Electronics firms that build small series for aerospace and instruments receive flat chips whose leads still stick straight out. Before soldering, every lead must be bent into a gull wing and cut to length. By hand this is slow, and bent leads or static charge spoil costly parts. They need an automatic lead forming cell that takes chips from a hand-loaded batch, finds and inspects each one, forms its leads and puts it back.

Chip types change several times a shift, so a new size must be set without changing the forming tools. No guard door may open while anything behind it can still move. Surfaces near the chips must not hold static charge. Customers expect ten years of spares, so the maker must be able to repair every working axis from its own drawings and from catalogue components.

The maker is a small builder of special machines. Two fitters with a hoist assemble each cell.

| Item | Target or limit |
|---|---|
| Volume | 20 a year |
| Chips | bodies 12 to 65 mm wide, up to 50 g, leads on two or four sides |
| Leads | up to 45 a side, 0.4 x 0.2 mm |
| Step from lead root to foot | 1.2 to 8 mm |
| Feet in one plane | within 0.1 mm |
| Output | 150 four-sided chips an hour |
| One load | at least 24 chips of 24 mm |
| Handling payload | 2 kg, for later grippers |
| Floor space, with operator's screen in working position and connections | 2.0 x 2.0 m |
| Height | 2.4 m |
| Mass | 700 kg |
| Loading height | 850 to 1,050 mm |
| Supplies on site | 230 V single phase, 16 A; air at 6 bar |
| Build cost | 60,000 euros; patterns and moulds 10,000 euros in all |

## Design

**What a row of leads asks for**

Cutting sets the force. At a shear strength of 450 N/mm², 45 leads x 0.4 x 0.2 mm need 1.6 kN a side, or 3.2 kN for two sides. Output allows 24 s a chip.

**Two sides at a time**

A four-sided die would form a chip in one stroke, but its tools must be about 80 mm long for the largest body. Four of them cannot close round a 12 mm body. I form two opposite sides, turn the chip a quarter and stroke again. At 100 mm/s the ram's four 50 mm travels take 2 s of the 24.

One screw with left and right threads moves both lower slides, for bodies from 6 to 76 mm. A 12 mm pin in each lower slide takes its upper slide along in a preloaded ball bush, so the cutting edges stay paired.

In each half a sprung pad clamps the leads on an anvil, a sprung former wipes them down onto a ground land, and a cutter trims them. Each pad presses with 2 springs x 4.1 N/mm x 15.5 mm = 127 N as the bend starts. A 1:6 wedge lifts both anvils by up to 9 mm, which gives steps of 1 to 10 mm. Both settings are motorised: the width takes 35 mm / 10 mm/s = 3.5 s, the step 54 / 12 = 4.5 s.

**Air for the ram**

A servo press would give finer control, but the site has air and the cost aim is tight, so a cylinder drives the ram. With 125 mm bore and a 36 mm through rod it gives 6.7 kN at 6 bar. At the foot of the stroke the springs take 2.1 kN, which leaves 4.6 kN, or 3.9 kN at the cylinder's rated 6.0 kN, for the 3.2 kN cut. A 100 mm bore with that rod would leave only 2.0 kN.

Two pillars end the stroke 5 mm before the piston would. The springs round them lift with 2 x 2.6 N/mm x 80 mm = 420 N, about twice the ram's weight, so the ram stays up when the air is dumped.

The press is open on its right, where the chip enters. Two 20 mm cheeks carry the pull. The weakest section is the rear cheek at the width motor's hole, at about 30 N/mm². The throat opens along the cutting edges, so this bending does not close their 0.02 mm gap.

**An arm that reaches in from the side**

A gantry over the press would have to clear the cylinder's top at 1,432 mm and reach the die at 977 mm, a 455 mm hanging column. A SCARA arm beside the press needs only a 200 mm quill stroke and a 150 mm sideways tool. The quill must stand 523 mm from the shoulder for the press, 531 for the farthest tray pocket and 536 for the inspection station. Links of 325 and 275 mm reach 600. A 400 mm arm would miss all three.

A complete robot would save design work, but the ten-year repair rule excludes it. The arm uses catalogue servos, reducers and bearings in housings and links of our own.

- **Shoulder:** stretched out, its inertia is about 7.5 x 0.43² + 2 x 0.6² + 0.4 = 2.5 kg m². An acceleration of 25 rad/s² needs 63 N m. The 200 W motor and 80:1 strain wave reducer give 34 rated and 74 peak. From weight alone the crossed roller bearing sees about 48 N m of tilt, or 2 x 48 / 0.09 = 1.1 kN, against 29.5 kN static.
- **Elbow:** about 0.45 kg m² x 50 rad/s² = 23 N m, against 24 rated and 56 peak at 50:1.
- **Lift:** quill, tool and payload weigh about 27 N; the drive gives 130 N, and a brake locks its screw nut. Without power the quill can then sink only by turning the unbraked roll drive; whether that drive's friction stops it is to be tested. A hand below can't rely on friction, so the roll motor must get a holding brake too; its wires and the controller's brake output have to be worked out.
- **Roll:** tool and chip need about 0.002 kg m² x 200 rad/s² = 0.4 N m, against 2. The tool magnifies belt play by 150 / 22.9, so 0.05 mm becomes 0.33 mm at the chip. Low-backlash teeth keep it small, and the anvils' 0.4 mm lead-ins take it up. At 0.33 mm they and the body's 0.1 mm of clearance a side would leave only 0.17 mm for the errors of reducers and camera, so all of these must still be added up.

**Seeing the chip**

A roof camera finds chips in two trays of fourteen pockets. A second camera looks up through a mirror box at the leads. It lies flat, because upright its 97 mm of body and lens would lift the viewing height.

**A cabinet that stays shut**

A welded steel base carries castors and feet. Above it, bolted aluminium profiles need no welding jig and take panels anywhere along their grooves. A 12 mm nickel-plated steel deck ties press and arm together. The clear doors are 8 mm polycarbonate, each locked at head and foot of its free edge.

A stop vents the press and brakes the arm at once, removes arm torque after 0.5 s and frees the doors after 1 s. The locks stay shut without power; a tool releases them from outside.

**Processes for twenty a year**

The tooling limit excludes moulds and dies. The arm's cover is printed in PA12, and its outer link is milled from plate. The hollow base and inner link are sand cast, with draft and 2 to 3 mm of stock on their machined faces and pockets. Panels are laser cut and folded, with open corners and 1.2 mm packing washers to take up their tolerance. The press's floor, bed, cheeks and crown are laser cut, then machined where they locate something; its two walls are milled. Cutting and forming tools are milled soft with stock, hardened to 60 HRC and ground.

**Wires, air and building order**

Power and signal cables enter the arm's base on connectors of different sizes, so they can't be swapped, and reach the outer link through one conduit. Cables pass the deck in membrane grommets. The air set hangs outside at the rear, where it is drained without opening the electrics bay.

The fitters bolt the frame to its base, install the pre-wired mounting plate, then lower the deck. Press and arm are built on benches and lifted in before the roof frame closes the top. Windows, clear doors and console come last. The rear sheets come off from outside for service.

**Check against the brief**

The model that follows still lacks the roll motor's brake, stronger castors, the fans outside the bay and the surfaces that shed charge; it can't be released until all four are drawn in.

- **Volume:** the processes suit 20 a year, and only the two sand castings need patterns; the fitters' hours for each cell have yet to be worked out.
- **Bodies:** the die covers 6 to 76 mm, met. Inspection is to be tested: the mirror is 24 mm wide, so the lower camera sees about 24 x 142 / 100 = 34 mm just above the box. Chips wider than that over their straight leads, even those of 24 mm, must be held higher or need several pictures. Several pictures keep one focus, so the arm must carry such chips across the box in steps, and the output test has to include that time. Trays are cut for 24 mm bodies; other sizes need their own.
- **Chip mass:** to be tested. At rest the cup holds 2.6 N against 0.5 N of weight, but the acceleration at which a 50 g chip slips is not known.
- **Leads:** met by calculation, 3.9 kN against 3.2.
- **Step:** the setting is met, 1 to 10 mm; how cleanly the leads bend at 8 mm is to be tested.
- **Foot plane and output:** to be tested.
- **Load:** met, 27 chips. One of the 28 pockets, near the arm, stays free: the tool reaches the front pockets from one direction only, so those chips are set down there and gripped again for their quarter turn.
- **Payload:** 2 kg met by calculation with its centre on the quill's axis; the shoulder's average torque over a cycle is to be tested. Held 150 mm out, 2 kg would need 0.045 x 200 = 9 N m of roll against a peak of 3, so such a gripper must turn more slowly.
- **Floor space:** met, about 1.64 x 1.80 m.
- **Height:** met, 2,102 mm.
- **Mass:** about 530 kg estimated, met. A sum of the pieces comes nearer 600 kg, which would load three castors to their full 200 kg each and leave nothing for an off-centre load. Castors of a higher rating must replace them, and the first cell is weighed.
- **Loading height:** met, 945 mm.
- **Supplies:** air met, 6 bar. The current is 2.5 kW / 230 V = 11 A at a power factor of 1, but passes 16 A below 0.68. Servo drives can be that low, so theirs has to be established, and corrected with a choke if need be.
- **Doors:** missed at the clear doors, behind which the quill may still sink until the roll motor has its brake; whether their locks outlast every other movement is to be tested. Missed at the steel doors, which have only key locks while fans run behind them. The fans must move to the outside of the rear panel, with finger guards on both sides.
- **Static:** missed. The deck is earthed and the cup conductive, but the polycarbonate doors and windows, the phenolic trays and the arm's PA12 cover are insulators and can hold charge. Doors, windows and trays must be of static-dissipative grades and the cover needs a conductive coat, all earthed, the windows by a path round their insulating foam tape. How fast they discharge is to be tested, and the cup with them, as its way to earth runs through glued joints and greased bearings.
- **Spares:** every axis can be repaired with drawn parts and catalogue components; that these stay on sale for ten years has to be asked of their makers.
- **Cost:** not costed. The cell must be priced against 60,000 euros and the castings' patterns against 10,000 before release. The air cylinder, printed cover, milled link and sand castings serve it.

Three more points need care. The arm's hard stops lie beyond the windows, so the controller's safe position limits must protect them. The cutters' 0.02 mm gap is set by grinding at try-out. Each top cutter overhangs its seat, which loads its two M4 screws with about 2.2 kN each at every full cut; their preload and fatigue life must be calculated, and the seat or screws enlarged if they fall short.

design.py (build123d, millimetres) builds the pieces and their assembly, and ends with product, the parts list, where each made piece names the folder of its shop programs. Its other words: bodies: what moves as one, the first standing still; joins: how the copies of a body hold; joints: a tree, each at 0 in the pose drawn; stops: copies that meet at the end of a range; loops: pins that close a linkage; couples: gears, screws, belts and cables; followers: pushed along until they touch; springs: their two ends; cables: drawn only; order: each copy with the way it comes from, and how far; show: about six seconds of the product at work; along: threaded on before the wire is fixed; yearly: how many are made in a year; spec: the ratings, loads, sizes and flows of such a product; drives: what moves each axis; tools: tool points with their payload; unit: two parts of one bought reducer or screw; tolerances: datums, sizes and fits that matter, by piece. Part 1 of 8:

FILE: design.py
"""Automatic chip lead forming cell: a guarded cabinet with a SCARA arm, an air press with an adjustable two-sided die, two cameras and a console."""
import math
from functools import cache

from build123d import *


UP, DOWN, RIGHT, LEFT, BACK, FRONT = (0, 0, 1), (0, 0, -1), (1, 0, 0), (-1, 0, 0), (0, 1, 0), (0, -1, 0)


def at(point, z=UP, x=None):
    """A place with its z axis along z."""
    return Location(Plane(point, x_dir=x or (BACK if abs(z[0]) > 0.9 else RIGHT), z_dir=z))


def facing(way, points, x=None):
    return [at(point, way, x) for point in points]


def grid(xs, ys, zs):
    xs, ys, zs = (v if isinstance(v, (tuple, list)) else (v,) for v in (xs, ys, zs))
    return [(x, y, z) for x in xs for y in ys for z in zs]


def both(size, middle=0):
    return (middle - size, middle + size)


def circle(d, count, z, start=0):
    """Points on a bolt circle."""
    turns = [math.radians(start + 360 * k / count) for k in range(count)]
    return [(d / 2 * math.cos(t), d / 2 * math.sin(t), z) for t in turns]


# Metric screws and sheet
SIDES = (-1, 1)
PITCH = {3: 0.5, 4: 0.7, 5: 0.8, 6: 1, 8: 1.25, 10: 1.5, 12: 1.75, 16: 2}
CLEAR = {3: 3.4, 4: 4.5, 5: 5.5, 6: 6.6, 8: 9, 10: 11, 12: 13.5}
COUNTERBORE = {3: 6.5, 4: 8, 5: 10, 6: 11, 8: 15, 10: 18, 12: 20}
CAP_HEAD = {3: (5.5, 2.5), 4: (7, 3), 5: (8.5, 4), 6: (10, 5), 8: (13, 6), 10: (16, 8), 12: (18, 10)}  # ISO 4762: head, key
BUTTON_HEAD = {3: (5.7, 2), 4: (7.6, 2.5), 5: (9.5, 3), 6: (10.5, 4), 8: (14, 5)}  # ISO 7380: head, key
SUNK_HEAD = 2.24  # ISO 10642: head, in diameters
NUT = {3: (5.5, 2.4), 4: (7, 3.2), 5: (8, 4.7), 6: (10, 5.2), 16: (24, 14.8)}  # ISO 4032: across flats, height
CLINCH = {4: (5.4, 7.9), 5: (6.4, 8.7)}  # self-clinching nuts: shank, body
AIR_PORT = {"M5": (5, 0.8), "G1/8": (9.728, 0.907), "G1/4": (13.157, 1.337)}  # ISO 228: diameter, pitch
LEAD_IN = 0.5
SHEET, BEND = 1.5, 1.5  # covers and panels: thickness, inside radius
PACKING = 1.2  # folded parts are this much smaller than their openings, and packed with washers at their screws
ON_FLOOR, HANGING = (Align.CENTER, Align.CENTER, Align.MIN), (Align.CENTER, Align.CENTER, Align.MAX)

# Cabinet
WIDTH, DEPTH, HEIGHT = 1300, 1100, 1900
CELL = 40  # 40-series profile
POST = 2 * CELL
GROOVE, LIP, CORE = 8.2, 4.5, 6.8  # 8 mm groove, core for M8
GROOVE_HALF = [(GROOVE / 2, 0), (GROOVE / 2, LIP), (10, LIP), (10, 7), (4.8, 12.2)]  # across, deep
POST_X, POST_Y = WIDTH / 2 - CELL, DEPTH / 2 - CELL
RAIL_X, RAIL_Y = WIDTH / 2 - CELL / 2, DEPTH / 2 - CELL / 2
OPEN_X, OPEN_Y = WIDTH - 2 * POST, DEPTH - 2 * POST
BASE_TOP, TUBE_H, TUBE_WALL, TUBE_R, CAP = 230, 100, 4, 8, 3
BASE_LOW = BASE_TOP - TUBE_H
FOOT_PLATE, FOOT_D = 20, 92
CASTOR_IN, CASTOR_HOLES, CASTOR_H, WHEEL_D, TRAIL = (65, 135), (61.5, 51.5), 100, 75, 30
FLOOR = 2  # of the electrics bay
FLOOR_TOP = BASE_TOP + FLOOR
RAIL_TOP, DECK = 800, 12
DECK_TOP = RAIL_TOP + DECK
DECK_RAIL_Z, TOP_RAIL_Z = RAIL_TOP - CELL, HEIGHT - CELL
TOP_LOW, BAY_TOP = HEIGHT - POST, RAIL_TOP - POST
BEARER_X = 60  # one bearer each side of the middle
ROOF_RAIL_Y, ROOF = 110, 2
CORNER_LEG, CORNER_T, CORNER_HOLE = 38, 4, 22  # cast brackets at the roof rail
GANTRY_X, GANTRY_Y, GANTRY_Z = (145, 475), -230, TOP_LOW + CELL / 2
GANTRY_L = ROOF_RAIL_Y + RAIL_Y - CELL
GANTRY_MID = (ROOF_RAIL_Y - RAIL_Y) / 2
DECK_SCREWS = [*grid((-540, 0, 540), both(RAIL_Y), DECK_TOP), *grid(both(RAIL_X), both(235), DECK_TOP)]
ROOF_SCREWS = [*grid(both(400), both(RAIL_Y), HEIGHT + ROOF), *grid(both(RAIL_X), both(300), HEIGHT + ROOF), (0, ROOF_RAIL_Y, HEIGHT + ROOF)]
BEACON_AT = (-520, -455)
FOAM_X, FOAM_Y, FOAM_PITCH, FOAM_T, FOAM_PEAK = (-550, 90), (-424, 88), 32, 30, 22
BUSH_HOLE = 40
DECK_WAYS = {"arm": (210, 430, 80), "die motors": (-440, 110, BUSH_HOLE), "fixtures": (-110, -190, BUSH_HOLE), "table": (340, -160, BUSH_HOLE), "roof": (540, 440, BUSH_HOLE)}  # x, y, d of the cable ways

# Doors, panels and windows
GAP, PANE, TAPE, PANEL_DEEP, DOOR_DEEP = 2, 5, 1.1, 30, 20
DOOR_W, CLEAR_DOOR_T = OPEN_X / 2 - 2 * GAP, 8  # a frameless door is thicker than a framed pane
DOOR_X = OPEN_X / 4
CLEAR_DOOR_Z, STEEL_DOOR_Z = (RAIL_TOP + 3, TOP_LOW - 3), (BASE_TOP + 4, BAY_TOP - 3)
CLEAR_HINGES, STEEL_HINGES = (866, 1310, 1754), (302, 649)
HINGE_X, HINGE_OUT, HINGE_LEAF, HINGE_HOLES, HINGE_OPEN, HINGE_FOLDED = OPEN_X / 2 + 1, 5.5, 4, (19, 18), 140, 165
BACKING = 5
HANDLE_X, HANDLE_Z, HANDLE_L, HANDLE_FEET, HANDLE_CAP = 46, 1305, 720, 300, 4
HEAD_LOCK_X, FOOT_LOCK_X = 54, 112  # each clear door is locked at both ends of its free edge
LOCK, LOCK_HOLES, LOCK_FLOOR, RELEASE_BOSS, RELEASE_UP, RELEASE_HOLE = (40, 75, 20), 14, 4, (16, 30, 10), 25, 5
KEY_UP, KEY_HOLES, KEY_FOOT, KEY_L = 13, 12, 5, 32
LOCK_FACE = RAIL_Y - DEPTH / 2 + CLEAR_DOOR_T + KEY_FOOT  # from the lock's screws, which stand in line with the rail's groove
LATCH_X, LATCH_Z, LATCH_CUT = 52, 475, (44, 80)
BARREL_DOWN, TONGUE_L, KEEPER = 24, 42, (60, 20, 2)  # the steel doors lock behind a post between them
ISOLATOR_AT = (309, 574)
BOX_X, BOX_Z, BOX_SIZE, BOX_OFF = 306, 697, (246, 76, 63), 8  # button box: middle, underside, sizes, distance from the door
BOX_Y = -DEPTH / 2 - BOX_OFF - BOX_SIZE[1] / 2
BOX_SCREWS = grid(both(93, BOX_X), -DEPTH / 2, BOX_Z - 18)
BOX_CABLE_AT, BOX_CABLE_UP, CONSOLE_CABLE_AT = (514, 676), 17, (-180, 670)
UPPER_H, SIDE_FRAME_W = TOP_LOW - DECK_TOP, OPEN_Y / 2 - 2 * GAP
SIDE_FRAME_H, SIDE_PANEL_W = UPPER_H - PACKING, OPEN_Y - 2 * PACKING
REAR_WINDOW, SIDE_WINDOW = (370, 810, -45), (356, 860, -5)  # wide, high, off the middle
LAP = CELL / 2 + 12  # the rear sheets lap over the frame and come off from outside, to reach the controller and the arm's cell
LOWER_H = BAY_TOP - BASE_TOP - 2 * GAP
FAN_X, FAN_Z, FAN_HOLES, INLET_X, INLET_Z = (-380, 380), 590, 105, (-530, 530), 300  # rear panel

ARM_AT, ARM_Z = (210, 235), 990
INNER_L, OUTER_L = 325, 275
SHOULDER_POSE, ELBOW_POSE, QUILL_DOWN = 14, -104, 96
SHOULDER_RANGE, ELBOW_RANGE, QUILL_STROKE = 132, 150, 200
SHOULDER_RATIO, ELBOW_RATIO = 80, 50
RISER_X, RISER_FOOT, RISER_HEAD, RISER_TUBE, RISER_HOLES = -15, (240, 16), (200, 20), (168, 5), 100
ARM_FOOT, ARM_FOOT_T, ARM_FOOT_HOLES, ARM_DOWELS = 180, 16, 75, 78
BASE_H, BASE_R, BASE_HALF, BASE_BACK, BASE_BOX_H, BASE_WALL, BASE_ROOF, CAST_DRAFT, CAST_STOCK = 188, 69, 61, -150, 176, 6, 168, 1.2, 3
PORT, PORT_Z, PORT_SCREWS, PORT_T = (64, 120), 87, (39, 52), 2  # connector plate
POWER_PLUG, SIGNAL_PLUG = 25, 20  # the shells differ, so that the motors' plug can't go into the encoders' socket
ARM_PLUGS, ARM_AIR, BATTERY_BOARD, BATTERY_BOARD_AT, BATTERY_HOLES = ((-14, -10), (14, -43)), (20, -8), (58, 42), 36, (25, 17)
HOLDER_Y, HOLDER_PINS, HOLDER_HOLES = -4, 37.8, 16.95  # BX0123 holder for the encoders' 17 x 34 cell
CONDUIT_X, CONDUIT_TOP_X, ELBOW_OUT = -112, -15, 26
STOP_R, SHOULDER_BUFFER, ELBOW_BUFFER, BUFFER_D, BUFFER_STUD = 80, 146, 16, 20, 12
INNER_H, INNER_LOW, INNER_R, INNER_WAIST, INNER_FLOOR, LINK_GAP, POCKET_D = 60, 50, 69, 52, 12, 2, 127
CHANNELS, CHANNEL_W, CHANNEL_H = ((92, 160), (168, 234)), 88, 43

# Gear unit of shoulder and elbow: z = 0 is the seat of the circular spline, the motor lies toward +z
GEAR_D, GEAR_SINK = 124, 5
SPLINE_D, SPLINE_W, SPLINE_PCD, FLEX_END, FLEX_BOSS, FLEX_PCD, GENERATOR_TOP = 70, 7.5, 62, -21.3, 4.3, 24, 12.2  # size 20 cup set
ROLLER_D, ROLLER_BORE, ROLLER_W, ROLLER_PCD, ROLLER_INNER_PCD, ROLLER_TOP, ROLLER_SINK = 120, 55, 15, 105, 65, -10.3, 5.4  # crossed roller bearing
ROLLER_LOW = ROLLER_TOP - ROLLER_W
HOUSING_TOP, FLANGE_T, FLANGE_PILOT, HUB_D, HUB_T, HUB_PILOT, HUB_SPIGOT, GLAND_DEEP = 13.7, 10, 80, 78, 6, 40, 5, 1.15
MOTOR_FACE, HUB_FACE = HOUSING_TOP + FLANGE_T, ROLLER_LOW - HUB_T
BIG_MOTOR, BIG_PCD, BIG_PILOT, BIG_STATOR, MOTOR_FLANGE = 60, 70, 50, 58, 7  # 200 W servo
SMALL_MOTOR, SMALL_PCD, SMALL_PILOT, SMALL_STATOR, BRAKE_L = 40, 46, 30, 52, 30  # 100 W servo

# Outer link: z = 0 is its underside, x runs from the elbow to the quill
OUTER_R, OUTER_STEP, OUTER_TOP, BELT_FLOOR, NOSE = (67, 37), 14, 24, 8, 6
COVER_WALL, COVER_TOP, COVER_KNEE, COVER_NOSE, COVER_LEAN, COVER_EDGE = 2.5, 190, 118, (320, 95), 6, 12
COVER_SCREW_X, COVER_SCREW_Z = (40, 200), 19
RIB_ENDS, RIB_W, MOTOR_DECK_Z, MOTOR_DECK_T = ((72, 42), (228, 31.5)), 10, 49, 8
MOTOR_DECK_TOP = MOTOR_DECK_Z + MOTOR_DECK_T
QUILL_D, QUILL_BORE, QUILL_L, QUILL_LEAD, QUILL_HIGH, COLLARS = 20, 14, 360, 20, -61, (25, 347)
NUT_D, NUT_FLANGE, NUT_PCD, NUT_RACE, PULLEY_PCD, REGISTER = 48, 62, 55, 38, 30, 1.5
LOW_BELT_Z, HIGH_BELT_Z, PULLEY_FLANGE, PULLEY_HUB, SHAFT_FLAT = 9, 30, 1.2, 6, 3.5
COUNTER_SEAT = 15.99  # 16 M7, for 688 bearings
COUNTER_FLAT = (27, MOTOR_DECK_Z - 0.5)
BELTS = {"lift": (3, 32, 48, 123, 9), "roll first": (2, 20, 80, 100, 9), "roll second": (3, 16, 48, 149, 15)}  # pitch, teeth of both pulleys and of the belt, width
HTD_GROOVE, GT_GROOVE = (0.36, 0.25), (0.267, 0.127)  # half widths at mouth and root, in pitches; the roll's GT teeth fill their grooves, as the tool magnifies any play 6.5 times
TOOL_L, TOOL_DROP, TOOL_TUBE, TOOL_PORT_Z = 150, 66, 8, -36


def pitch_radius(pitch, teeth):
    return pitch * teeth / (2 * math.pi)


def belt_centres(name):
    pitch, n1, n2, teeth, _ = BELTS[name]
    r1, r2, c = pitch_radius(pitch, n1), pitch_radius(pitch, n2), pitch * teeth / 2
    for _ in range(30):
        a = math.asin((r1 - r2) / c)
        c = (pitch * teeth - r1 * (math.pi + 2 * a) - r2 * (math.pi - 2 * a)) / (2 * math.cos(a))
    return c


LIFT_MOTOR_X = OUTER_L - belt_centres("lift")
COUNTERSHAFT_X = OUTER_L - belt_centres("roll second")
ROLL_MOTOR_X = COUNTERSHAFT_X - belt_centres("roll first")
IDLER_D, IDLER_THROW, IDLER_ALONG = 22, 3, 26  # on the back of the second roll belt, whose centres are fixed
RIB_SCREWS = [(x, s * y) for x, y in RIB_ENDS for s in SIDES]
RIB_DOWELS = [(sum(x for x, _ in RIB_ENDS) / 2, s * sum(y for _, y in RIB_ENDS) / 2) for s in SIDES]

# Press: its origin is the middle of the die
PRESS_AT, PRESS_X, PRESS_HALF, PRESS_WALL = (-258, -180), (-187, 68), 160, 20
WALL_Y = PRESS_HALF - PRESS_WALL / 2
PRESS_FLOOR, BED_Z, THROAT_X, HEAD_Z, CROWN_Z, BACK_T = 10, (64, 89), -71, 292, (378, 403), 6
PRESS_FEET, PRESS_WAY = grid((-148, 28), both(PRESS_HALF + 10), PRESS_FLOOR), (-160, 85, BUSH_HOLE)
FRONT_COVER_X, FRONT_COVER_Z = (-179, 60), (22, 81)
FRONT_COVER_SCREWS = grid(FRONT_COVER_X, -PRESS_HALF, FRONT_COVER_Z)
WALL_SCREW_X, BED_SCREW_X, CHEEK_SCREW_X, CROWN_SCREW_X = (-160, 45), (-20, 45), (-170, -85), (-170, -85, 45)
FRAME_DOWEL_X, FRAME_DOWEL = -145, (8, 40)  # one at each end of each cheek, which set the crown over the bed
BACK_SCREW_Z, HEAD_SCREW_Z = (110, 235, 360), (306, 364)
CYLINDER, CYLINDER_H, CYLINDER_BORE, CYLINDER_HOLES, ROD_D, ADJUSTER = 136, 111, 125, 55, 36, (70, 106)
STROKE, SPARE_STROKE = 50, 5  # the stop pillars end the stroke, never the piston
CYLINDER_PORTS, REED_Y, REED_Z, FLUTE_Y = grid(-CYLINDER / 2, -29, (20, 78)), 40, (17, 67), 52
SHOE_X, SHOE_HALF, SHOE_Z = (-80, 64), 138, (300, 325)
FLOAT_FLANGE, FLOAT_HOLES, FLOAT_H, FLOAT_PLAY, FLOAT_STUD = (64, 14), 24, 24, 1, (16, 20)  # floating joint: the rod pushes the shoe, and only the posts guide it
ROD_END = SHOE_Z[1] + FLOAT_H + 9
GUIDE_AT, GUIDE_D, GUIDE_L, GUIDE_SEAT, GUIDE_BUSH, GUIDE_BUSH_Z = grid(-57, both(117), 0), 20, 280, 20, (32, 80), 262  # the post fills its bush over the whole stroke
PILLAR_AT, PILLAR_D, PILLAR_COLLAR, SPRING_SEAT = grid(0, both(116), 0), 20, (32, 20), 14  # stops and springs stand in line with the rod, so that neither cocks the shoe on its posts
RAM_SPRING = (3.2, 28, 26, 285, SHOE_Z[0] + SPRING_SEAT - BED_Z[1] - PILLAR_COLLAR[1])  # the pair holds twice the ram's weight when the air is dumped
WAY_X, WAY_L, WAY_H, WAY_PITCH, CARRIAGE_Y, CARRIAGE_HOLES = 48, 190, 13, 25, 32, (10, 10)  # size 12 miniature rails, long carriages
WAY_HOLES = [WAY_PITCH * k for k in range(-3, 4)]
WAY_DOWELS, WAY_DOWEL_DEEP = grid(WAY_X + 8, both(80), 0), 8  # the master rail is pushed against two dowels; its fellow is tightened as the slides are run along
BACKER, BACKER_GAP, BACKER_HOLES, LOWER_BACKERS, UPPER_BACKERS = (12, 100), 0.03, 35, both(27), both(8)  # bars behind the slides take a jam's 6.7 kN past the carriages

# Die halves: y = 0 is the side of the chip's body
JAW, JAW_RANGE = 12, (3, 38)  # half the width of the body: as drawn, least and most
SLIDE_HALF, SLIDE_BACK, LOWER_SLIDE_Z, UPPER_SLIDE_Z = 64, 62, (BED_Z[1] + WAY_H, 152), (225, SHOE_Z[0] - WAY_H)
TOOL_HALF, SHOULDER, LEAD_GAP, FOOT_END, CUT_GAP, TOOL_PLAY, CUTTER_BEVEL = 40, 1.5, 0.25, 3.2, 0.02, 0.1, 6
UPPER_TOOL_HALF, DIE_T, DIE_BACK = SLIDE_HALF - 1, 8, 30
LAND_Z, ANVIL_Z, ANVIL_TOP, ANVIL_PINS, STANDOFF, STANDOFF_RANGE = 164, (133, 142.5), 165, grid(both(14), 4.5, 0), 1, 9
PAD_TIP, FORMER_TIP, CUTTER_TIP, PAD_GIVE, FORMER_GIVE, TOOL_HEAD, TOOL_BACK, PAD_BACK = 209.7, 211.2, 213, 15, 3.5, 8, 13, 15
NEST_LEAD_IN, NEST_ANGLE = 0.4, 60  # the anvils' inner edges lead the body in
PAD_RELIEF = 8  # room between the pads for the thickest body, with its leads at its belly
TOOL_SCREWS, TOOL_DOWELS = grid(both(26), 22, 0), grid(both(12), 22, 0)
PAD_PINS, PAD_SPRINGS, FORMER_PINS, FORMER_SPRINGS = grid(both(58), 7, 0), grid(both(47), 9.5, 0), grid(both(34), 8, 0), grid((-22, -8, 8, 22), 8, 0)
TOOL_PIN, TOOL_PIN_L, ANVIL_PIN_L, TOOL_PIN_TIGHT, TOOL_PIN_PLAY, TOOL_BUSH = 6, 45, 50, 0.012, 0.006, (9, 25)  # anvils, pads and formers run on hardened pins in bushes
PAD_SPRING, FORMER_SPRING = (1.6, 11, 19, 66, 52), (1.5, 9, 10, 32, 25)  # wire, outside, coils, free, fitted; the pad holds a full row of leads flat, and the former sets their feet before the cutter meets them
DRIVER_AT, DRIVER_D, DRIVER_Z, DRIVER_SCREW_Z, DRIVER_BUSH = (-22, 46), 12, (130, 285), 141, (21, 57)
GLUE_GAP = 0.04  # all bushes of the die are bonded in their seats while they stand on their posts and pins
FENCE_Y, FENCE_H, SCRAP_Y, SCRAP_UP, SCRAP_BORE, SCRAP_WINDOW = 13, 6.5, 8, 32, 8.8, (116, 44, 134)  # the offcuts' way out: trough, lug, the press's back
EXTRACTOR_AT, EXTRACTOR, EXTRACTOR_HOLES, EXTRACTOR_PORTS = (-510, -280), (76, 60, 62), 45, grid(both(18), 15, 70)
WIDTH_X, WIDTH_Z, WIDTH_LEAD, WIDTH_HALF, LUG_Y, LUG_SCREWS, BLOCK_T, HOME_UP = -100, 130, 2, 76, (-JAW_RANGE[0], 22), 17, 16, 18
NUT_SEAT, NUT_FLATS = 7, 22  # the nuts' flanges face each other, so that the lugs go on from the ends while the nuts stay on their screw
WIDTH_SEAT = 21.99  # 22 M7, for 608 bearings
COUPLING_OUT, COUPLING_SCREW = 8, 7  # from the motor's flange; its clamp screws from the axis
BALL_NUT_HOLES = [(x, z) for x in both(11.7) for z in both(6.75)]
WEDGE_HALF, WEDGE_SLOPE, WEDGE_THIN, LIFTER_HALF, LIFTER_TOP, SPACER_T, WEDGE_ARM_T = 20, 6, 16, 46, 90, 16, 10
WEDGE_TRAVEL, SPACER_X = STANDOFF_RANGE * WEDGE_SLOPE, WEDGE_HALF + 0.15 + SPACER_T / 2
WEDGE_X, WEDGE_Z, WEDGE_LEAD, SPACER_Y, SPACER_SCREW_Y, PROBE, WEDGE_HOME = -56, 38, 2, (-100, LIFTER_HALF), (-80, 26), (8, 22), (-20, 28)
PROBE_Z, FIBRE_PORT, FIBRE_PORT_Z, FIBRE_BEND = LIFTER_TOP - PROBE[1], 22, 54, 20  # the probe's lead is fed down its seat, and bends forward in the port under it
NEMA17, NEMA23 = (42.3, 68, 22, 15.5), (56.4, 76, 38.1, 23.57)  # square, length with encoder, pilot, half the hole pitch
VALVE_BOX_Y, VALVE_BOX_LOW, VALVE_BOX_HIGH = (-130, 70), [(0, 163), (0, 179), (-126, 179), (-126, 282), (-79, 282)], [(-78, 283), (-78, 335), (-50, 357), (0, 363), (0, 379)]
VALVE_AT, VALVE_WAY, TUBE_WAY, VALVE_BOX_SCREW_Y = (-30, 250), (40, 202), (-104, -92), (-100, 40)

# Inspection station, tray table, roof camera and lights
STATION_AT, STATION_L, STATION_SECTION, STATION_END, STATION_SCREWS = (32, -300), 177, (100, 125, 8), 4, grid(both(21), both(19), 0)
STATION_TAPS = grid(0, both(STATION_SECTION[0] / 2 - STATION_SECTION[2] / 2), both(45, STATION_SECTION[1] / 2))
SIGHT_Z, RING_LIGHT, MIRROR_BLOCK, MIRROR = 93, (44, 70, 80), (30, 24), (36, 24, 1.1)  # the optical axis; bore, body, flange
CAMERA, CAMERA_HOLES, LENS, CAMERA_OUT, CAMERA_SHELF = (44, 40), 10, (38, 57), 65, (104, 8)
GAUGES, GAUGE, GAUGE_FOOT = [(-30, -420), (50, -450), (90, -420)], (12, 76), (34, 5)
POINTER_AT, POINTER_L = (60, -215), 70  # where the teach pointer is kept
TABLE_AT, TABLE_SIZE, TABLE_TOP, TABLE_LEGS, LEG_D = (332, -270), (336, 340, 10), 936, grid(both(148), both(150), 0), 20
TRAY_X, TRAY, POCKET, POCKET_PITCH, POCKETS = (-87, 95), (86, 304, 9), (37, 4), 40, (2, 7)
TRAY_PINS, TRAY_PLAY = ((-145, 5, 4), (145, 8, 6)), 0.5  # y, d, thread: a tray seats one way only
PEDESTAL_H, RIB, RIB_PLAY, RIB_LEAD_IN = 1.5, (16, 1, 0.8), 0.15, 0.5  # a chip lies on its belly between four chamfered ribs, and its leads hang free
CHIP, CHIP_LEAD, CHIP_LEADS, CHIP_PITCH = (2 * JAW - 0.2, 2.4), (0.4, 0.2, 6), 13, 1.5
BAR_LIGHT, BAR_LIGHT_Y, BAR_LIGHT_Z, BRACKET_T, BRACKET_FOOT = (40, 540, 24), -205, 1765, 2, 26
BATTEN, BATTEN_X = (470, 20, 22), 315
ROOF_CAMERA_X, CAMERA_PLATE, CAMERA_PLATE_Z, ROOF_CAMERA_Z = 342, (55, 8), (1663, 1890), 1686

# Console: its origin is the middle of the screen in plan, and its x runs along the screen
CONSOLE_AT, CONSOLE_TURN, PIVOT_AT, PIVOT_Z = (763, -775), -33, (700, -510), (1040, 1200)
MONITOR, MONITOR_Z, MONITOR_BACK, BEZEL, VESA = (462, 292, 16), 1342, 36, (7, 20), 100
STAND_W, STAND_T, STAND_KNEE, STAND_FOOT, HEAD_PLATE_Z, HEAD_HOLES, LEVER_TURN = 120, 5, 1112, (-14, -58), 1165, (25, 52), 20
SHELF, SHELF_Y, SHELF_TOP, SHELF_T = (550, 220, 20), -120, 1015, 3
SHELF_SCREWS = grid(both(42), STAND_FOOT[1] + 16, SHELF_TOP + STAND_T)
KEYBOARD, KEYBOARD_AT, MOUSE, MOUSE_AT = (436, 128, 18), (-52, -152), (60, 108, 34), (204, -150)
WALL_SCREWS = grid(WIDTH / 2 + 6, both(CELL / 2, -POST_Y), (PIVOT_Z[0] + 14, PIVOT_Z[1] - 14))

# Button box: its origin is the middle of its underside
BUTTON_X, STOP_X, BUZZER_X, BUTTON_HOLE, BOX_T, BOND_X = (-98, -52, -4), 47, 95, 22.5, 2, 91
BOND_Y, BOND_WAY = -16, 6  # the bonding point's earth lead rises into the box through a hole

# Electrics bay
PLATE_Y, PLATE_W, PLATE_T, PLATE_FLANGE, PLATE_FEET = 200, 960, 2, 40, (-420, -140, 420)
DIN_Z, DIN_X, DIN_L, DIN_SCREWS = (610, 390), -160, 620, (-290, 0, 290)
DUCT_Z, DUCT, DUCT_PITCH = 500, (50, 60), 20
UNITS = {  # on the 35 mm rails: rail, places, width, height, depth
    "Leakage breaker": (0, (-440,), 36, 85, 70), "Branch breaker": (0, (-400, -380, -360), 18, 85, 70), "Mains filter": (0, (-320,), 45, 90, 70),
    "Contactor": (0, (-260, -200), 45, 78, 88), "Safety relay": (0, (-140,), 45, 100, 115), "Power supply": (0, (-60,), 85, 125, 125), "Mains terminals": (0, (40,), 100, 50, 48),
    "Inlet terminals": (0, (120,), 30, 60, 52),
    "PLC": (1, (-380,), 150, 100, 80), "Stepper driver": (1, (-260, -200), 35, 118, 80), "Light controller": (1, (-120,), 60, 110, 100), "Control terminals": (1, (0,), 100, 50, 48),
    "Vacuum ejector": (1, (100,), 20, 100, 70), "Probe amplifier": (1, (-60,), 18, 80, 80)}
VALVE_BOARD, VALVE_BOARD_AT, VALVE_BOARD_HOLES = (100, 70), (240, 400), (45, 30)
AIR_SET_AT, AIR_SET = (330, 430), (150, 60, 70)  # outside, on the rear panel
DUMP_VALVE_AT, DUMP_VALVE = (370, 580), (110, 70, 70)
CASES = {"Arm controller": ((260, 365), (380, 220, 130)), "Computer": ((330, -280), (260, 200, 90))}  # middle, sizes
EARTH_AT, DECK_EARTH_AT, DOOR_EARTH_AT, SIDE_EARTH_AT, REAR_EARTH_AT = (60, 100), (150, 60), (450, 380), (100, 560), (-480, 380)


# Features that the pieces share
def within(frames, places):
    return [frame * place for frame in (frames if isinstance(frames, list) else [frames]) for place in places]


def lifted(places, z):
    return [place * Pos(0, 0, z) for place in places]


def block(x, y, z, mode=Mode.ADD):
    """A box between limits."""
    with Locations((sum(x) / 2, sum(y) / 2, sum(z) / 2)):
        Box(abs(x[1] - x[0]), abs(y[1] - y[0]), abs(z[1] - z[0]), mode=mode)


def bosses(places, d, height):
    with Locations(*places):
        Cylinder(d / 2, height, align=ON_FLOOR)


def disc(d, z, mode=Mode.ADD):
    with Locations((0, 0, min(z))):
        Cylinder(d / 2, abs(z[1] - z[0]), align=ON_FLOOR, mode=mode)


def holes(places, d, depth):
    with Locations(*places):
        Cylinder(d / 2, depth, align=HANGING, mode=Mode.SUBTRACT)


def seats(places, d, depth):
    """Reamed or bored holes with a lead-in."""
    holes(places, d, depth)
    with Locations(*places):
        Cone(d / 2, d / 2 + LEAD_IN, LEAD_IN, align=HANGING, mode=Mode.SUBTRACT)


def tapped(places, m, depth):
    """Blind threads; the core hole goes three pitches deeper."""
    holes(places, m, depth)
    holes(places, round(m - PITCH[m], 1), depth + 3 * PITCH[m])


def counterbored(places, m, depth, sink):
    holes(places, CLEAR[m], depth)
    holes(places, COUNTERBORE[m], sink)


def countersunk(places, m, depth):
    """For ISO 10642 heads."""
    holes(places, CLEAR[m], depth)
    with Locations(*places):
        Cone(m / 2, SUNK_HEAD * m / 2, (SUNK_HEAD - 1) * m / 2, align=HANGING, mode=Mode.SUBTRACT)


def outline(points, plane=Plane.XY, r=0):
    """A closed sketch through corners, rounded by r."""
    with BuildSketch(plane) as sketch:
        with BuildLine():
            Polyline(*points, close=True)
        make_face()
        if r:
            fillet(sketch.vertices(), r)
    return sketch.sketch


def turned(points):
    """A half section (radius, z) revolved about z."""
    revolve(outline(points, Plane.XZ), Axis.Z)


def rounded(w, h, r, plane=Plane.XY, middle=(0, 0)):
    with BuildSketch(plane) as sketch:
        with Locations(middle):
            RectangleRounded(w, h, r)
    return sketch.sketch


def folded(points, plane, t=SHEET, r=BEND):
    """The section of bent sheet, along its middle line."""
    with BuildSketch(plane) as sketch:
        with BuildLine():
            FilletPolyline(*points, radius=r + t / 2)
        trace(line_width=t)
    return sketch.sketch


def pan(w, h, depth, t=SHEET):
    """Sheet with its face on z = 0 and four flanges folded up; the corners are relieved."""
    for size, length, plane in ((w, h, Plane.XZ), (h, w, Plane.YZ)):
        edge = size / 2 - t / 2
        extrude(folded([(-edge, depth), (-edge, t / 2), (edge, t / 2), (edge, depth)], plane, t, t), length / 2 - 2.5 * t, both=True)


def hexagon(flats, z, mode=Mode.ADD):
    with BuildSketch(Plane.XY.offset(z[0])) as sketch:
        RegularPolygon(flats / 2, 6, major_radius=False)
    extrude(sketch.sketch, z[1] - z[0], mode=mode)


# Standard parts
@cache
def make_cap_screw(d, length):
    head, key = CAP_HEAD[d]
    tip = min(0.12 * d, 0.6)
    with BuildPart() as screw:
        turned([(0, -length), (d / 2 - tip, -length), (d / 2, tip - length), (d / 2, 0), (head / 2, 0), (head / 2, 0.9 * d), (head / 2 - 0.09 * d, d), (0, d)])
        hexagon(key, (0.45 * d, d), Mode.SUBTRACT)
    return screw.part


@cache
def make_button_screw(d, length):
    head, key = BUTTON_HEAD[d]
    tip = min(0.12 * d, 0.6)
    with BuildPart() as screw:
        turned([(0, -length), (d / 2 - tip, -length), (d / 2, tip - length), (d / 2, 0), (head / 2, 0), (head / 2, 0.08 * d), (0.45 * head, 0.22 * d), (0.2 * head, 0.55 * d), (0, 0.55 * d)])
        hexagon(key, (0.22 * d, d), Mode.SUBTRACT)
    return screw.part


@cache
def make_one_way_screw(d, length):
    """Behind each driving flank its slot is cut away, so that a blade can't turn it back."""
    head, tip = BUTTON_HEAD[d][0], 0.12 * d
    with BuildPart() as screw:
        turned([(0, -length), (d / 2 - tip, -length), (d / 2, tip - length), (d / 2, 0), (head / 2, 0), (head / 2, 0.2 * d), (0.4 * head, 0.45 * d), (0.2 * head, 0.6 * d), (0, 0.6 * d)])
        for side in SIDES:
            block((0, side * head), (-side * 0.12 * d, side * head), (0.3 * d, d), Mode.SUBTRACT)
    return screw.part


@cache
def make_countersunk_screw(d, length):
    head, tip = SUNK_HEAD * d, min(0.12 * d, 0.6)
    with BuildPart() as screw:
        turned([(0, -length), (d / 2 - tip, -length), (d / 2, tip - length), (d / 2, (d - head) / 2), (head / 2, 0), (0, 0)])
        hexagon(BUTTON_HEAD[d][1], (-0.44 * d, 0), Mode.SUBTRACT)
    return screw.part


@cache
def make_set_screw(d, length):
    with BuildPart() as screw:
        turned([(0, -length), (0.38 * d, -length), (d / 2, 0.12 * d - length), (d / 2, 0), (0, 0)])
        hexagon(d / 2, (-0.4 * length, 0), Mode.SUBTRACT)
    return screw.part


@cache
def make_nut(d):
    flats, height = NUT[d]
    with BuildPart() as nut:
        hexagon(flats, (0, height))
        Hole(d / 2)
    return nut.part


@cache
def make_panel_nut(d):
    with BuildPart() as nut:
        hexagon(d + 5, (0, 4))
        Hole(d / 2)
    return nut.part


@cache
def make_clinch_nut(d):
    shank, body = CLINCH[d]
    with BuildPart() as nut:
        turned([(d / 2, -0.9), (shank / 2, -0.9), (shank / 2, 0), (body / 2, 0), (body / 2, 2), (d / 2, 2)])
    return nut.part


@cache
def make_dowel(d, length):
    with BuildPart() as pin:
        disc(d, (0, length))
        chamfer(pin.edges().filter_by(GeomType.CIRCLE), 0.1 * d)
    return pin.part


@cache
def make_ring(bore, outside, width):
    """A washer, a bearing's ring, or a coil spring at its fitted length."""
    with BuildPart() as ring:
        disc(outside, (0, width))
        Hole(bore / 2)
    return ring.part


@cache
def make_o_ring(bore, cord):
    with BuildPart() as ring:
        Torus((bore + cord) / 2, cord / 2)
    return ring.part


@cache
def make_hammer_nut(d):
    """For the 8 mm groove: the shoulders on z = 0 bear under its lips, and it runs along x."""
    with BuildPart() as nut:
        turned([(d / 2, -5), (7, -5), (9.5, -2.5), (9.5, 0), (3.9, 0), (3.9, 2.2), (d / 2, 2.2)])
        block(both(3.95), both(10), (-5, 3), Mode.INTERSECT)
    return nut.part


@cache
def make_gland(d, bore):
    """Cable gland: the shoulder on z = 0, the thread toward -z."""
    with BuildPart() as gland:
        turned([(0, -9), (d / 2, -9), (d / 2, 0), (d / 2 + 1, 0), (d / 2 + 1, 0.9 * d), (bore / 2 + 1.5, 1.15 * d), (0, 1.15 * d)])
        hexagon(d + 5, (0, 4))
        hexagon(d + 4, (0.45 * d, 0.8 * d))
        Hole(bore / 2)
    return gland.part


@cache
def make_air_fitting(port, tube, bore=None):
    """Straight push-in fitting: the shoulder on z = 0, the thread toward -z."""
    m, r = AIR_PORT[port][0], tube / 2
    with BuildPart() as fitting:
        turned([(0, -0.7 * m), (m / 2, -0.7 * m), (m / 2, 0), (r + 2.2, 0), (r + 2.2, tube + 8), (r + 1, tube + 8), (r + 1, tube + 9), (r + 2.2, tube + 9), (r + 2.2, tube + 10), (0, tube + 10)])
        hexagon(max(tube + 5, round(m) + 3), (0, 4))
        disc(tube, (4, tube + 10), Mode.SUBTRACT)
        Hole((bore or min(m, tube) / 2) / 2)
    return fitting.part


@cache
def make_proximity_switch(d, length):
    """Threaded barrel: its face is on z = 0 and the plug lies toward +z."""
    with BuildPart() as switch:
        turned([(0, 0), (d / 2, 0), (d / 2, length), (0.35 * d, length), (0.35 * d, length + 8), (0, length + 8)])
    return switch.part


@cache
def make_taper_pin(d, m):
    """A locating pin on a stud; its shoulder lies on z = 0, and its last 5 mm lead in."""
    with BuildPart() as pin:
        turned([(0, -8), (m / 2, -8), (m / 2, 0), (d / 2, 0), (d / 2, 2), (d / 2 - 1.1, 7), (0, 7)])
        block(both(0.4), both(d), (5.8, 7), Mode.SUBTRACT)
    return pin.part


# Frame
def profile(nx, ny):
    """The section of a 40-series profile of nx by ny cells."""
    w, h = nx * CELL / 2, ny * CELL / 2
    xs, ys = ([CELL * (k - (n - 1) / 2) for k in range(n)] for n in (nx, ny))
    groove = [(u, -v) for u, v in GROOVE_HALF] + [(-u, -v) for u, v in GROOVE_HALF[::-1]]
    with BuildSketch() as section:
        RectangleRounded(2 * w, 2 * h, 2)
        with Locations(*[Rot(0, 0, a) * Pos(u, out) for a, us, out in ((0, xs, h), (90, ys, w), (180, xs, h), (270, ys, w)) for u in us]):
            Polygon(*groove, align=None, mode=Mode.SUBTRACT)
        with Locations(*[(x, y) for x in xs for y in ys]):
            Circle(CORE / 2, mode=Mode.SUBTRACT)
        with GridLocations(2 * w - 11, 2 * h - 11, 2, 2):
            Rectangle(5, 5, mode=Mode.SUBTRACT)
        for turn, cells, reach in ((0, ny, w), (90, nx, h)):
            if cells == 2:
                quarter = [(reach - 3, 7), (reach - 8, 7), (reach - 14, 13)]
                half = quarter + [(-u, v) for u, v in quarter[::-1]]
                Polygon(*half, *[(-u, -v) for u, v in half], rotation=turn, align=None, mode=Mode.SUBTRACT)
    return section.sketch


def rail(length, ny, keyways=()):
    """A profile along x with tapped ends; a key reaches the screws of the rails that meet it through its cross holes."""
    with BuildPart() as part:
        extrude(Plane.YZ * profile(1, ny), length / 2, both=True)
        cores = [CELL * (k - (ny - 1) / 2) for k in range(ny)]
        for side in SIDES:
            holes(facing((side, 0, 0), grid(side * length / 2, 0, cores)), 8, 20)
        if keyways:
            holes(facing(BACK, [(x, CELL / 2, z) for x, z in keyways]), CORE, CELL)
    return part.part


@cache
def make_post():
    """Its outer corner lies toward +x, +y."""
    with BuildPart() as post:
        extrude(profile(2, 2), HEIGHT - BASE_TOP)
        holes(facing(DOWN, grid(both(CELL / 2), both(CELL / 2), 0)), 8, 25)
        levels = [z - BASE_TOP for middle in (DECK_RAIL_Z, TOP_RAIL_Z) for z in both(CELL / 2, middle)]
        holes(facing(RIGHT, grid(CELL, CELL / 2, levels)) + facing(BACK, grid(CELL / 2, CELL, levels)), CORE, POST)
    return post.part


@cache
def make_deck_rail():
    return rail(OPEN_X, 2, [(x, z) for x in both(BEARER_X) for z in both(CELL / 2)])


@cache
def make_top_rail():
    return rail(OPEN_X, 2, [(x, -CELL / 2) for x in GANTRY_X])


@cache
def make_side_rail():
    return rail(OPEN_Y, 2)


@cache
def make_top_side_rail():
    return rail(OPEN_Y, 2, [(ROOF_RAIL_Y, z) for z in both(CELL / 2)])


@cache
def make_bearer():
    return rail(2 * RAIL_Y - CELL, 2)


@cache
def make_roof_rail():
    return rail(2 * RAIL_X - CELL, 2, [(x, -CELL / 2) for x in GANTRY_X])


@cache
def make_gantry_rail():
    return rail(GANTRY_L, 1, [(GANTRY_Y - GANTRY_MID, 0)])


@cache
def make_gantry_bar():
    return rail(GANTRY_X[1] - GANTRY_X[0] - CELL, 1)


def base_tube(length):
    extrude(rounded(POST, TUBE_H, TUBE_R, Plane.YZ), length / 2, both=True)
    extrude(rounded(POST - 2 * TUBE_WALL, TUBE_H - 2 * TUBE_WALL, TUBE_R - TUBE_WALL, Plane.YZ), length / 2, both=True, mode=Mode.SUBTRACT)


@cache
def make_base_beam():
    with BuildPart() as beam:
        base_tube(WIDTH - 2 * CAP)
        cores = [x for middle in both(POST_X) for x in both(CELL / 2, middle)]
        holes(facing(UP, grid(cores, both(CELL / 2), TUBE_H / 2)), CLEAR[8], TUBE_WALL)
        holes(facing(DOWN, grid(cores, both(CELL / 2), -TUBE_H / 2)), COUNTERBORE[8], TUBE_WALL)
        holes(facing(DOWN, grid(both(POST_X), 0, -TUBE_H / 2)), 18, TUBE_WALL)
    return beam.part


@cache
def make_base_tie():
    with BuildPart() as tie:
        base_tube(OPEN_Y)
        holes(facing(DOWN, [(0, 0, -TUBE_H / 2)]), 7, TUBE_WALL)  # vent
    return tie.part


@cache
def make_door_keeper():
    """It stands on the front beam: the steel doors shut against it, and their tongues turn in behind it."""
    w, depth, wall = KEEPER
    with BuildPart() as post:
        extrude(rounded(w, depth, 2 * wall), STEEL_DOOR_Z[1] - BASE_TOP)
        extrude(rounded(w - 2 * wall, depth - 2 * wall, wall), STEEL_DOOR_Z[1] - BASE_TOP, mode=Mode.SUBTRACT)
    return post.part


@cache
def make_corner_bracket():
    """Its legs lie along +x and +y."""
    leg, t = CORNER_LEG, CORNER_T
    with BuildPart() as bracket:
        extrude(outline([(1.5, 0), (leg, 0), (leg, t), (t, leg), (0, leg), (0, 1.5)]), 18, both=True)
        block((t, leg), (t, leg), both(15), Mode.SUBTRACT)
        holes(CORNER_SCREWS, CLEAR[5], t)
    return bracket.part


@cache
def make_beam_cap():
    with BuildPart() as cap:
        extrude(rounded(POST, TUBE_H, TUBE_R), CAP)
    return cap.part


@cache
def make_foot_plate():
    """The foot stands at its origin, the castor toward +x, +y."""
    x, y = CASTOR_IN
    with BuildPart() as plate:
        extrude(outline([(-CELL, -CELL), (CELL - 4, -CELL), (CELL - 4, y - 85), (x + 50, y - 45), (x + 50, y + 45), (-CELL, y + 45)], r=4), FOOT_PLATE)
        holes([Pos(0, 0, FOOT_PLATE)], 16, FOOT_PLATE)
        holes(facing(UP, grid(both(CELL / 2), both(CELL / 2), FOOT_PLATE)), COUNTERBORE[8], FOOT_PLATE)
        holes(facing(UP, grid(both(CASTOR_HOLES[0] / 2, x), both(CASTOR_HOLES[1] / 2, y), FOOT_PLATE)), 8, FOOT_PLATE)
    return plate.part


@cache
def make_bay_floor():
    with BuildPart() as floor:
        block(both(POST_X - 10), both(POST_Y - 20), (0, FLOOR))
        with GridLocations(2 * POST_X, 2 * POST_Y, 2, 2):
            Box(POST + 4, POST + 4, 3 * FLOOR, mode=Mode.SUBTRACT)
        for m, points in FLOOR_HOLES:
            holes(facing(UP, [(x, y, FLOOR) for x, y, _ in points]), m, FLOOR)
    return floor.part


@cache
def make_levelling_foot():
    with BuildPart() as foot:
        turned([(0, 0), (FOOT_D / 2, 0), (FOOT_D / 2, 9), (FOOT_D / 2 - 8, 15), (18, 25), (12, 32), (8, 32), (8, 40), (12, 41), (12, 55), (8, 56), (8, 160), (0, 160)])
    return foot.part


@cache
def make_castor_fork():
    axle = WHEEL_D / 2 - CASTOR_H
    with BuildPart() as fork:
        extrude(rounded(77, 67, 7), -2.5)
        holes(facing(UP, grid(both(CASTOR_HOLES[0] / 2), both(CASTOR_HOLES[1] / 2), 0)), 8.6, 2.5)
        disc(50, (-14, -2.5))
        extrude(outline([(18, -12), (-22, -12), (-TRAIL - 12, axle - 6), (-TRAIL + 6, axle - 12)], Plane.XZ, 5), 17.5, both=True)
        block(both(60), both(15), (-CASTOR_H, -16), Mode.SUBTRACT)
        bosses([at((-TRAIL, -18.5, axle), BACK)], 8, 37)
    return fork.part


@cache
def make_castor_wheel():
    r = WHEEL_D / 2
    with BuildPart() as wheel:
        turned([(4.05, -14.8), (11, -14.8), (13, -8), (r - 11, -8), (r - 9, -13), (r - 3, -13), (r, -9), (r, 9), (r - 3, 13), (r - 9, 13), (r - 11, 8), (13, 8), (11, 14.8), (4.05, 14.8)])
    return wheel.part


@cache
def make_deck():
    with BuildPart() as deck:
        block(both(WIDTH / 2), (-DEPTH / 2 + CLEAR_DOOR_T + GAP, DEPTH / 2), (0, DECK))
        with GridLocations(2 * POST_X, 2 * POST_Y, 2, 2):
            Box(POST + 4, POST + 4, 3 * DECK, mode=Mode.SUBTRACT)
        countersunk(facing(UP, [(x, y, DECK) for x, y, _ in DECK_SCREWS]), 6, DECK)
        holes(facing(UP, [(p.position.X, p.position.Y, DECK) for p in PLACES["Window sill screw"]]), 5, DECK)
        for m, points in DECK_THREADS:
            holes(facing(UP, [(x, y, DECK) for x, y, _ in points]), m, DECK)
        for x, y, d in DECK_WAYS.values():
            holes([Pos(x, y, DECK)], d, DECK)
    return deck.part


@cache
def make_cable_bush(hole, sealed=False):
    """Its flange lies on z = 0. A sealed one has a skin that each cable pierces."""
    r = hole / 2
    with BuildPart() as bush:
        turned([(r - 1.5, -DECK - 2), (r - LEAD_IN, -DECK - 2), (r, -DECK - 1), (r, 0), (r + 4, 0), (r + 4, 1), (r + 3, 2), (r - 0.5, 2), (r - 1.5, 1)])
        if sealed:
            disc(hole - 2, (0, 1))
    return bush.part


@cache
def make_roof():
    with BuildPart() as roof:
        extrude(rounded(WIDTH - 2, DEPTH - 2, 3), ROOF)
        holes(facing(UP, [(x, y, ROOF) for x, y, _ in ROOF_SCREWS]), CLEAR[5] + 0.5, ROOF)
        holes([Pos(*BEACON_AT, ROOF)], 20.5, ROOF)
    return roof.part


@cache
def make_roof_foam():
    """Egg-crate foam that keeps reflections off the cameras; its back is on z = 0."""
    with BuildPart() as foam:
        for (low, high), plane, mode in ((FOAM_X, Plane.XZ, Mode.ADD), (FOAM_Y, Plane.YZ, Mode.INTERSECT)):
            teeth = [(low + FOAM_PITCH * k / 2, -FOAM_T - FOAM_PEAK * (k % 2)) for k in range(2 * (high - low) // FOAM_PITCH + 1)]
            extrude(outline([(low, 0), *teeth, (high, 0)], plane), WIDTH, both=True, mode=mode)
    return foam.part


@cache
def make_beacon_base():
    with BuildPart() as base:
        turned([(5, -10), (10, -10), (10, 0), (25, 0), (25, 8), (22, 14), (22, 52), (24, 56), (0, 56), (0, 40), (5, 40)])
    return base.part


@cache
def make_beacon_lens():
    with BuildPart() as lens:
        turned([(0, 0), (23, 0), (23, 2), (24, 3), (24, 41), (23, 42), (23, 44), (0, 44)])
    return lens.part


@cache
def make_beacon_cap():
    with BuildPart() as cap:
        disc(48, (0, 12))
        fillet(cap.edges().sort_by(Axis.Z)[-1], 6)
    return cap.part


# Doors, panels and windows
def hinge_holes(levels, depth):
    """In a right-hand door whose face is on y = 0."""
    holes(facing(FRONT, [(HINGE_X - HINGE_HOLES[0], 0, z) for level in levels for z in both(HINGE_HOLES[1], level)]), 6, depth)


@cache
def make_clear_door():
    """Turned over, it is the left door."""
    middle = sum(CLEAR_DOOR_Z) / 2
    with BuildPart() as door:
        extrude(rounded(DOOR_W, CLEAR_DOOR_Z[1] - CLEAR_DOOR_Z[0], 3, Plane.XZ, (DOOR_X, 0)), -CLEAR_DOOR_T)
        hinge_holes([z - middle for z in CLEAR_HINGES], CLEAR_DOOR_T)
        holes(facing(FRONT, grid(HANDLE_X, 0, both(HANDLE_FEET, HANDLE_Z - middle))), 8, CLEAR_DOOR_T)
        for x, seat, way in ((HEAD_LOCK_X, TOP_LOW, -1), (FOOT_LOCK_X, DECK_TOP, 1)):
            holes(facing(FRONT, grid(both(KEY_HOLES, x), 0, seat + way * KEY_UP - middle)), 5, CLEAR_DOOR_T)
            holes([at((x, 0, seat + way * RELEASE_UP - middle), FRONT)], RELEASE_HOLE, CLEAR_DOOR_T)  # a tool reaches the lock's release from outside
    return door.part


def steel_door(side):
    """A pan with its face on z = 0, as seen from inside: x as in the cabinet, y downward."""
    middle = sum(STEEL_DOOR_Z) / 2
    spot = lambda x, z: Pos(side * (x - DOOR_X), middle - z, SHEET)
    pan(DOOR_W, STEEL_DOOR_Z[1] - STEEL_DOOR_Z[0], DOOR_DEEP)
    holes([spot(HINGE_X - HINGE_HOLES[0], z) for level in STEEL_HINGES for z in both(HINGE_HOLES[1], level)], 6, SHEET)
    holes([spot(LATCH_X, z) for z in both(LATCH_CUT[1] / 2 + 7, LATCH_Z)], CLEAR[4], SHEET)
    with Locations(spot(LATCH_X, LATCH_Z)):
        Box(LATCH_CUT[0] + 1, LATCH_CUT[1] + 1, SHEET, align=HANGING, mode=Mode.SUBTRACT)
    return spot


@cache
def make_left_steel_door():
    with BuildPart() as door:
        steel_door(-1)
    return door.part


@cache
def make_right_steel_door():
    with BuildPart() as door:
        spot = steel_door(1)
        holes([spot(*ISOLATOR_AT)], 40.5, SHEET)
        holes([spot(*BOX_CABLE_AT)], 12.5, SHEET)
        holes([spot(x, z) for x, _, z in BOX_SCREWS], CLEAR[5], SHEET)
    return door.part


def hinge_leaf(side, knuckles):
    """The pin is z; the leaf lies on y = HINGE_OUT."""
    extrude(rounded(24, 60, 3, Plane.XZ.offset(-HINGE_OUT), (side * 17.5, 0)), HINGE_LEAF)
    for z in knuckles:
        disc(10, z)
        block((0, side * 9), (HINGE_OUT - HINGE_LEAF, HINGE_OUT - 0.6), z)
    holes(facing(FRONT, grid(side * HINGE_HOLES[0], HINGE_OUT - HINGE_LEAF, both(HINGE_HOLES[1]))), CLEAR[5], HINGE_LEAF)


@cache
def make_hinge_frame_leaf():
    with BuildPart() as leaf:
        hinge_leaf(1, ((-27, -12), (12, 27)))
        disc(5, (-12, 12))
    return leaf.part


@cache
def make_hinge_door_leaf():
    with BuildPart() as leaf:
        hinge_leaf(-1, ((-11.9, 11.9),))
        Hole(2.54)
    return leaf.part


@cache
def make_hinge_backing():
    with BuildPart() as plate:
        extrude(rounded(20, 56, 3), BACKING)
        holes(facing(UP, grid(0, both(HINGE_HOLES[1]), BACKING)), 5, BACKING)
    return plate.part

@cache
def make_door_handle():
    """Its feet stand on z = 0."""
    with BuildPart() as handle:
        bosses([at((0, HANDLE_CAP - HANDLE_L / 2, 50), BACK)], 28, HANDLE_L - 2 * HANDLE_CAP)
        chamfer(handle.edges().filter_by(GeomType.CIRCLE), LEAD_IN)
        bosses(facing(UP, grid(0, both(HANDLE_FEET), 0)), 18, 45)
        holes(HANDLE_ENDS, 24, 10)
        holes(facing(DOWN, grid(0, both(HANDLE_FEET), 0)), 6, 16)
    return handle.part


@cache
def make_handle_cap():
    with BuildPart() as cap:
        turned([(0, -9), (11.5, -9), (12, -8), (12, 0), (14, 0), (14, HANDLE_CAP - 2), (12, HANDLE_CAP), (0, HANDLE_CAP)])
    return cap.part


@cache
def make_guard_lock():
    """It lies on z = 0. The key enters from -y, and the auxiliary release faces the same way."""
    (w, depth, h), (boss_w, boss_l, boss_h) = LOCK, RELEASE_BOSS
    with BuildPart() as lock:
        extrude(rounded(w, depth, 2, middle=(0, LOCK_FACE + depth / 2)), h)
        extrude(rounded(boss_w, boss_l, 2, Plane.XY.offset(h), (0, LOCK_FACE + boss_l / 2)), boss_h)
        block(both(8), (LOCK_FACE, LOCK_FACE + KEY_L - KEY_FOOT + 2), both(2, KEY_UP), Mode.SUBTRACT)
        counterbored(lifted(LOCK_SCREWS, h - LOCK_FLOOR), 5, h, h - LOCK_FLOOR)
        holes([at((0, LOCK_FACE, RELEASE_UP), FRONT)], RELEASE_HOLE, 4)
    return lock.part


@cache
def make_lock_key():
    """Its foot lies on the door at z = 0."""
    with BuildPart() as key:
        extrude(rounded(2 * KEY_HOLES + 12, 12, 3), KEY_FOOT)
        extrude(outline([(-6, KEY_FOOT), (6, KEY_FOOT), (6, KEY_L - 3), (4, KEY_L), (-4, KEY_L), (-6, KEY_L - 3)], Plane.XZ), 1, both=True)
        block(both(3), both(1), (KEY_L - 12, KEY_L - 5), Mode.SUBTRACT)  # the lock's bolt drops in here
        holes(KEY_TAPS, 4, KEY_FOOT)
    return key.part


@cache
def make_flush_latch():
    """The bezel's back is on z = 0; the lock's barrel lies in the foot of the paddle."""
    w, h = LATCH_CUT
    reach = DOOR_DEEP + KEEPER[1]
    with BuildPart() as latch:
        extrude(rounded(64, 107, 3), 6)
        chamfer(latch.edges().group_by(Axis.Z)[-1], 2)
        block(both(w / 2), both(h / 2), (-16, 0))
        extrude(rounded(w - 6, h - 6, 3, Plane.XY.offset(6)), -19, mode=Mode.SUBTRACT)
        block(both(10), both(h / 2 - 3), (-3, 4))  # paddle
        bosses([Pos(0, -BARREL_DOWN, -reach)], 19, reach + 4)
        holes([Pos(0, -BARREL_DOWN, 4)], 12.1, reach + 4)
        holes(facing(DOWN, grid(0, both(h / 2 + 7), 0)), 4, 5.2)
    return latch.part


@cache
def make_latch_tongue():
    """The key's barrel is z; locked, the tongue points to +x. Both its edges have a ramp that draws the door in."""
    face = -DOOR_DEEP - KEEPER[1] - 0.1
    with BuildPart() as tongue:
        extrude(outline([(-9, face - 3), (9, face - 3), (9, face - 2), (4, face), (-4, face), (-9, face - 2)], Plane.YZ.offset(-10)), TONGUE_L + 10)
        disc(12, (face - 3, 4.5))
        hexagon(10, (face - 7, face - 3))
        block(both(1), both(3.5), (-10, 4.5), Mode.SUBTRACT)  # keyway
    return tongue.part


@cache
def make_isolator():
    with BuildPart() as switch:
        extrude(rounded(72, 72, 4), 10)
        disc(40, (-14, 0))
        block(both(13), both(13), (-62, -14))
        holes(facing(DOWN, grid(both(6), both(6), -62)), 9, 8)  # terminals
    return switch.part


@cache
def make_isolator_shroud():
    """It covers the terminals, which stay live when the isolator is off."""
    with BuildPart() as shroud:
        extrude(rounded(31, 31, 2, Plane.XY.offset(-44)), -30)
        block(both(13), both(13), (-72, -44), Mode.SUBTRACT)
        holes(facing(DOWN, [(s * 6, s * 6, -74) for s in SIDES]), 9.5, 2)
    return shroud.part


@cache
def make_isolator_knob():
    with BuildPart() as knob:
        disc(62, (0, 12))
        fillet(knob.edges().sort_by(Axis.Z)[-1], 3)
        extrude(rounded(58, 13, 5), 32)
    return knob.part


def channel(w, length, plane):
    """Sheet with its face on z = 0 and two flanges folded up."""
    edge = w / 2 - SHEET / 2
    extrude(folded([(-edge, PANEL_DEEP), (-edge, SHEET / 2), (edge, SHEET / 2), (edge, PANEL_DEEP)], plane), length / 2, both=True)
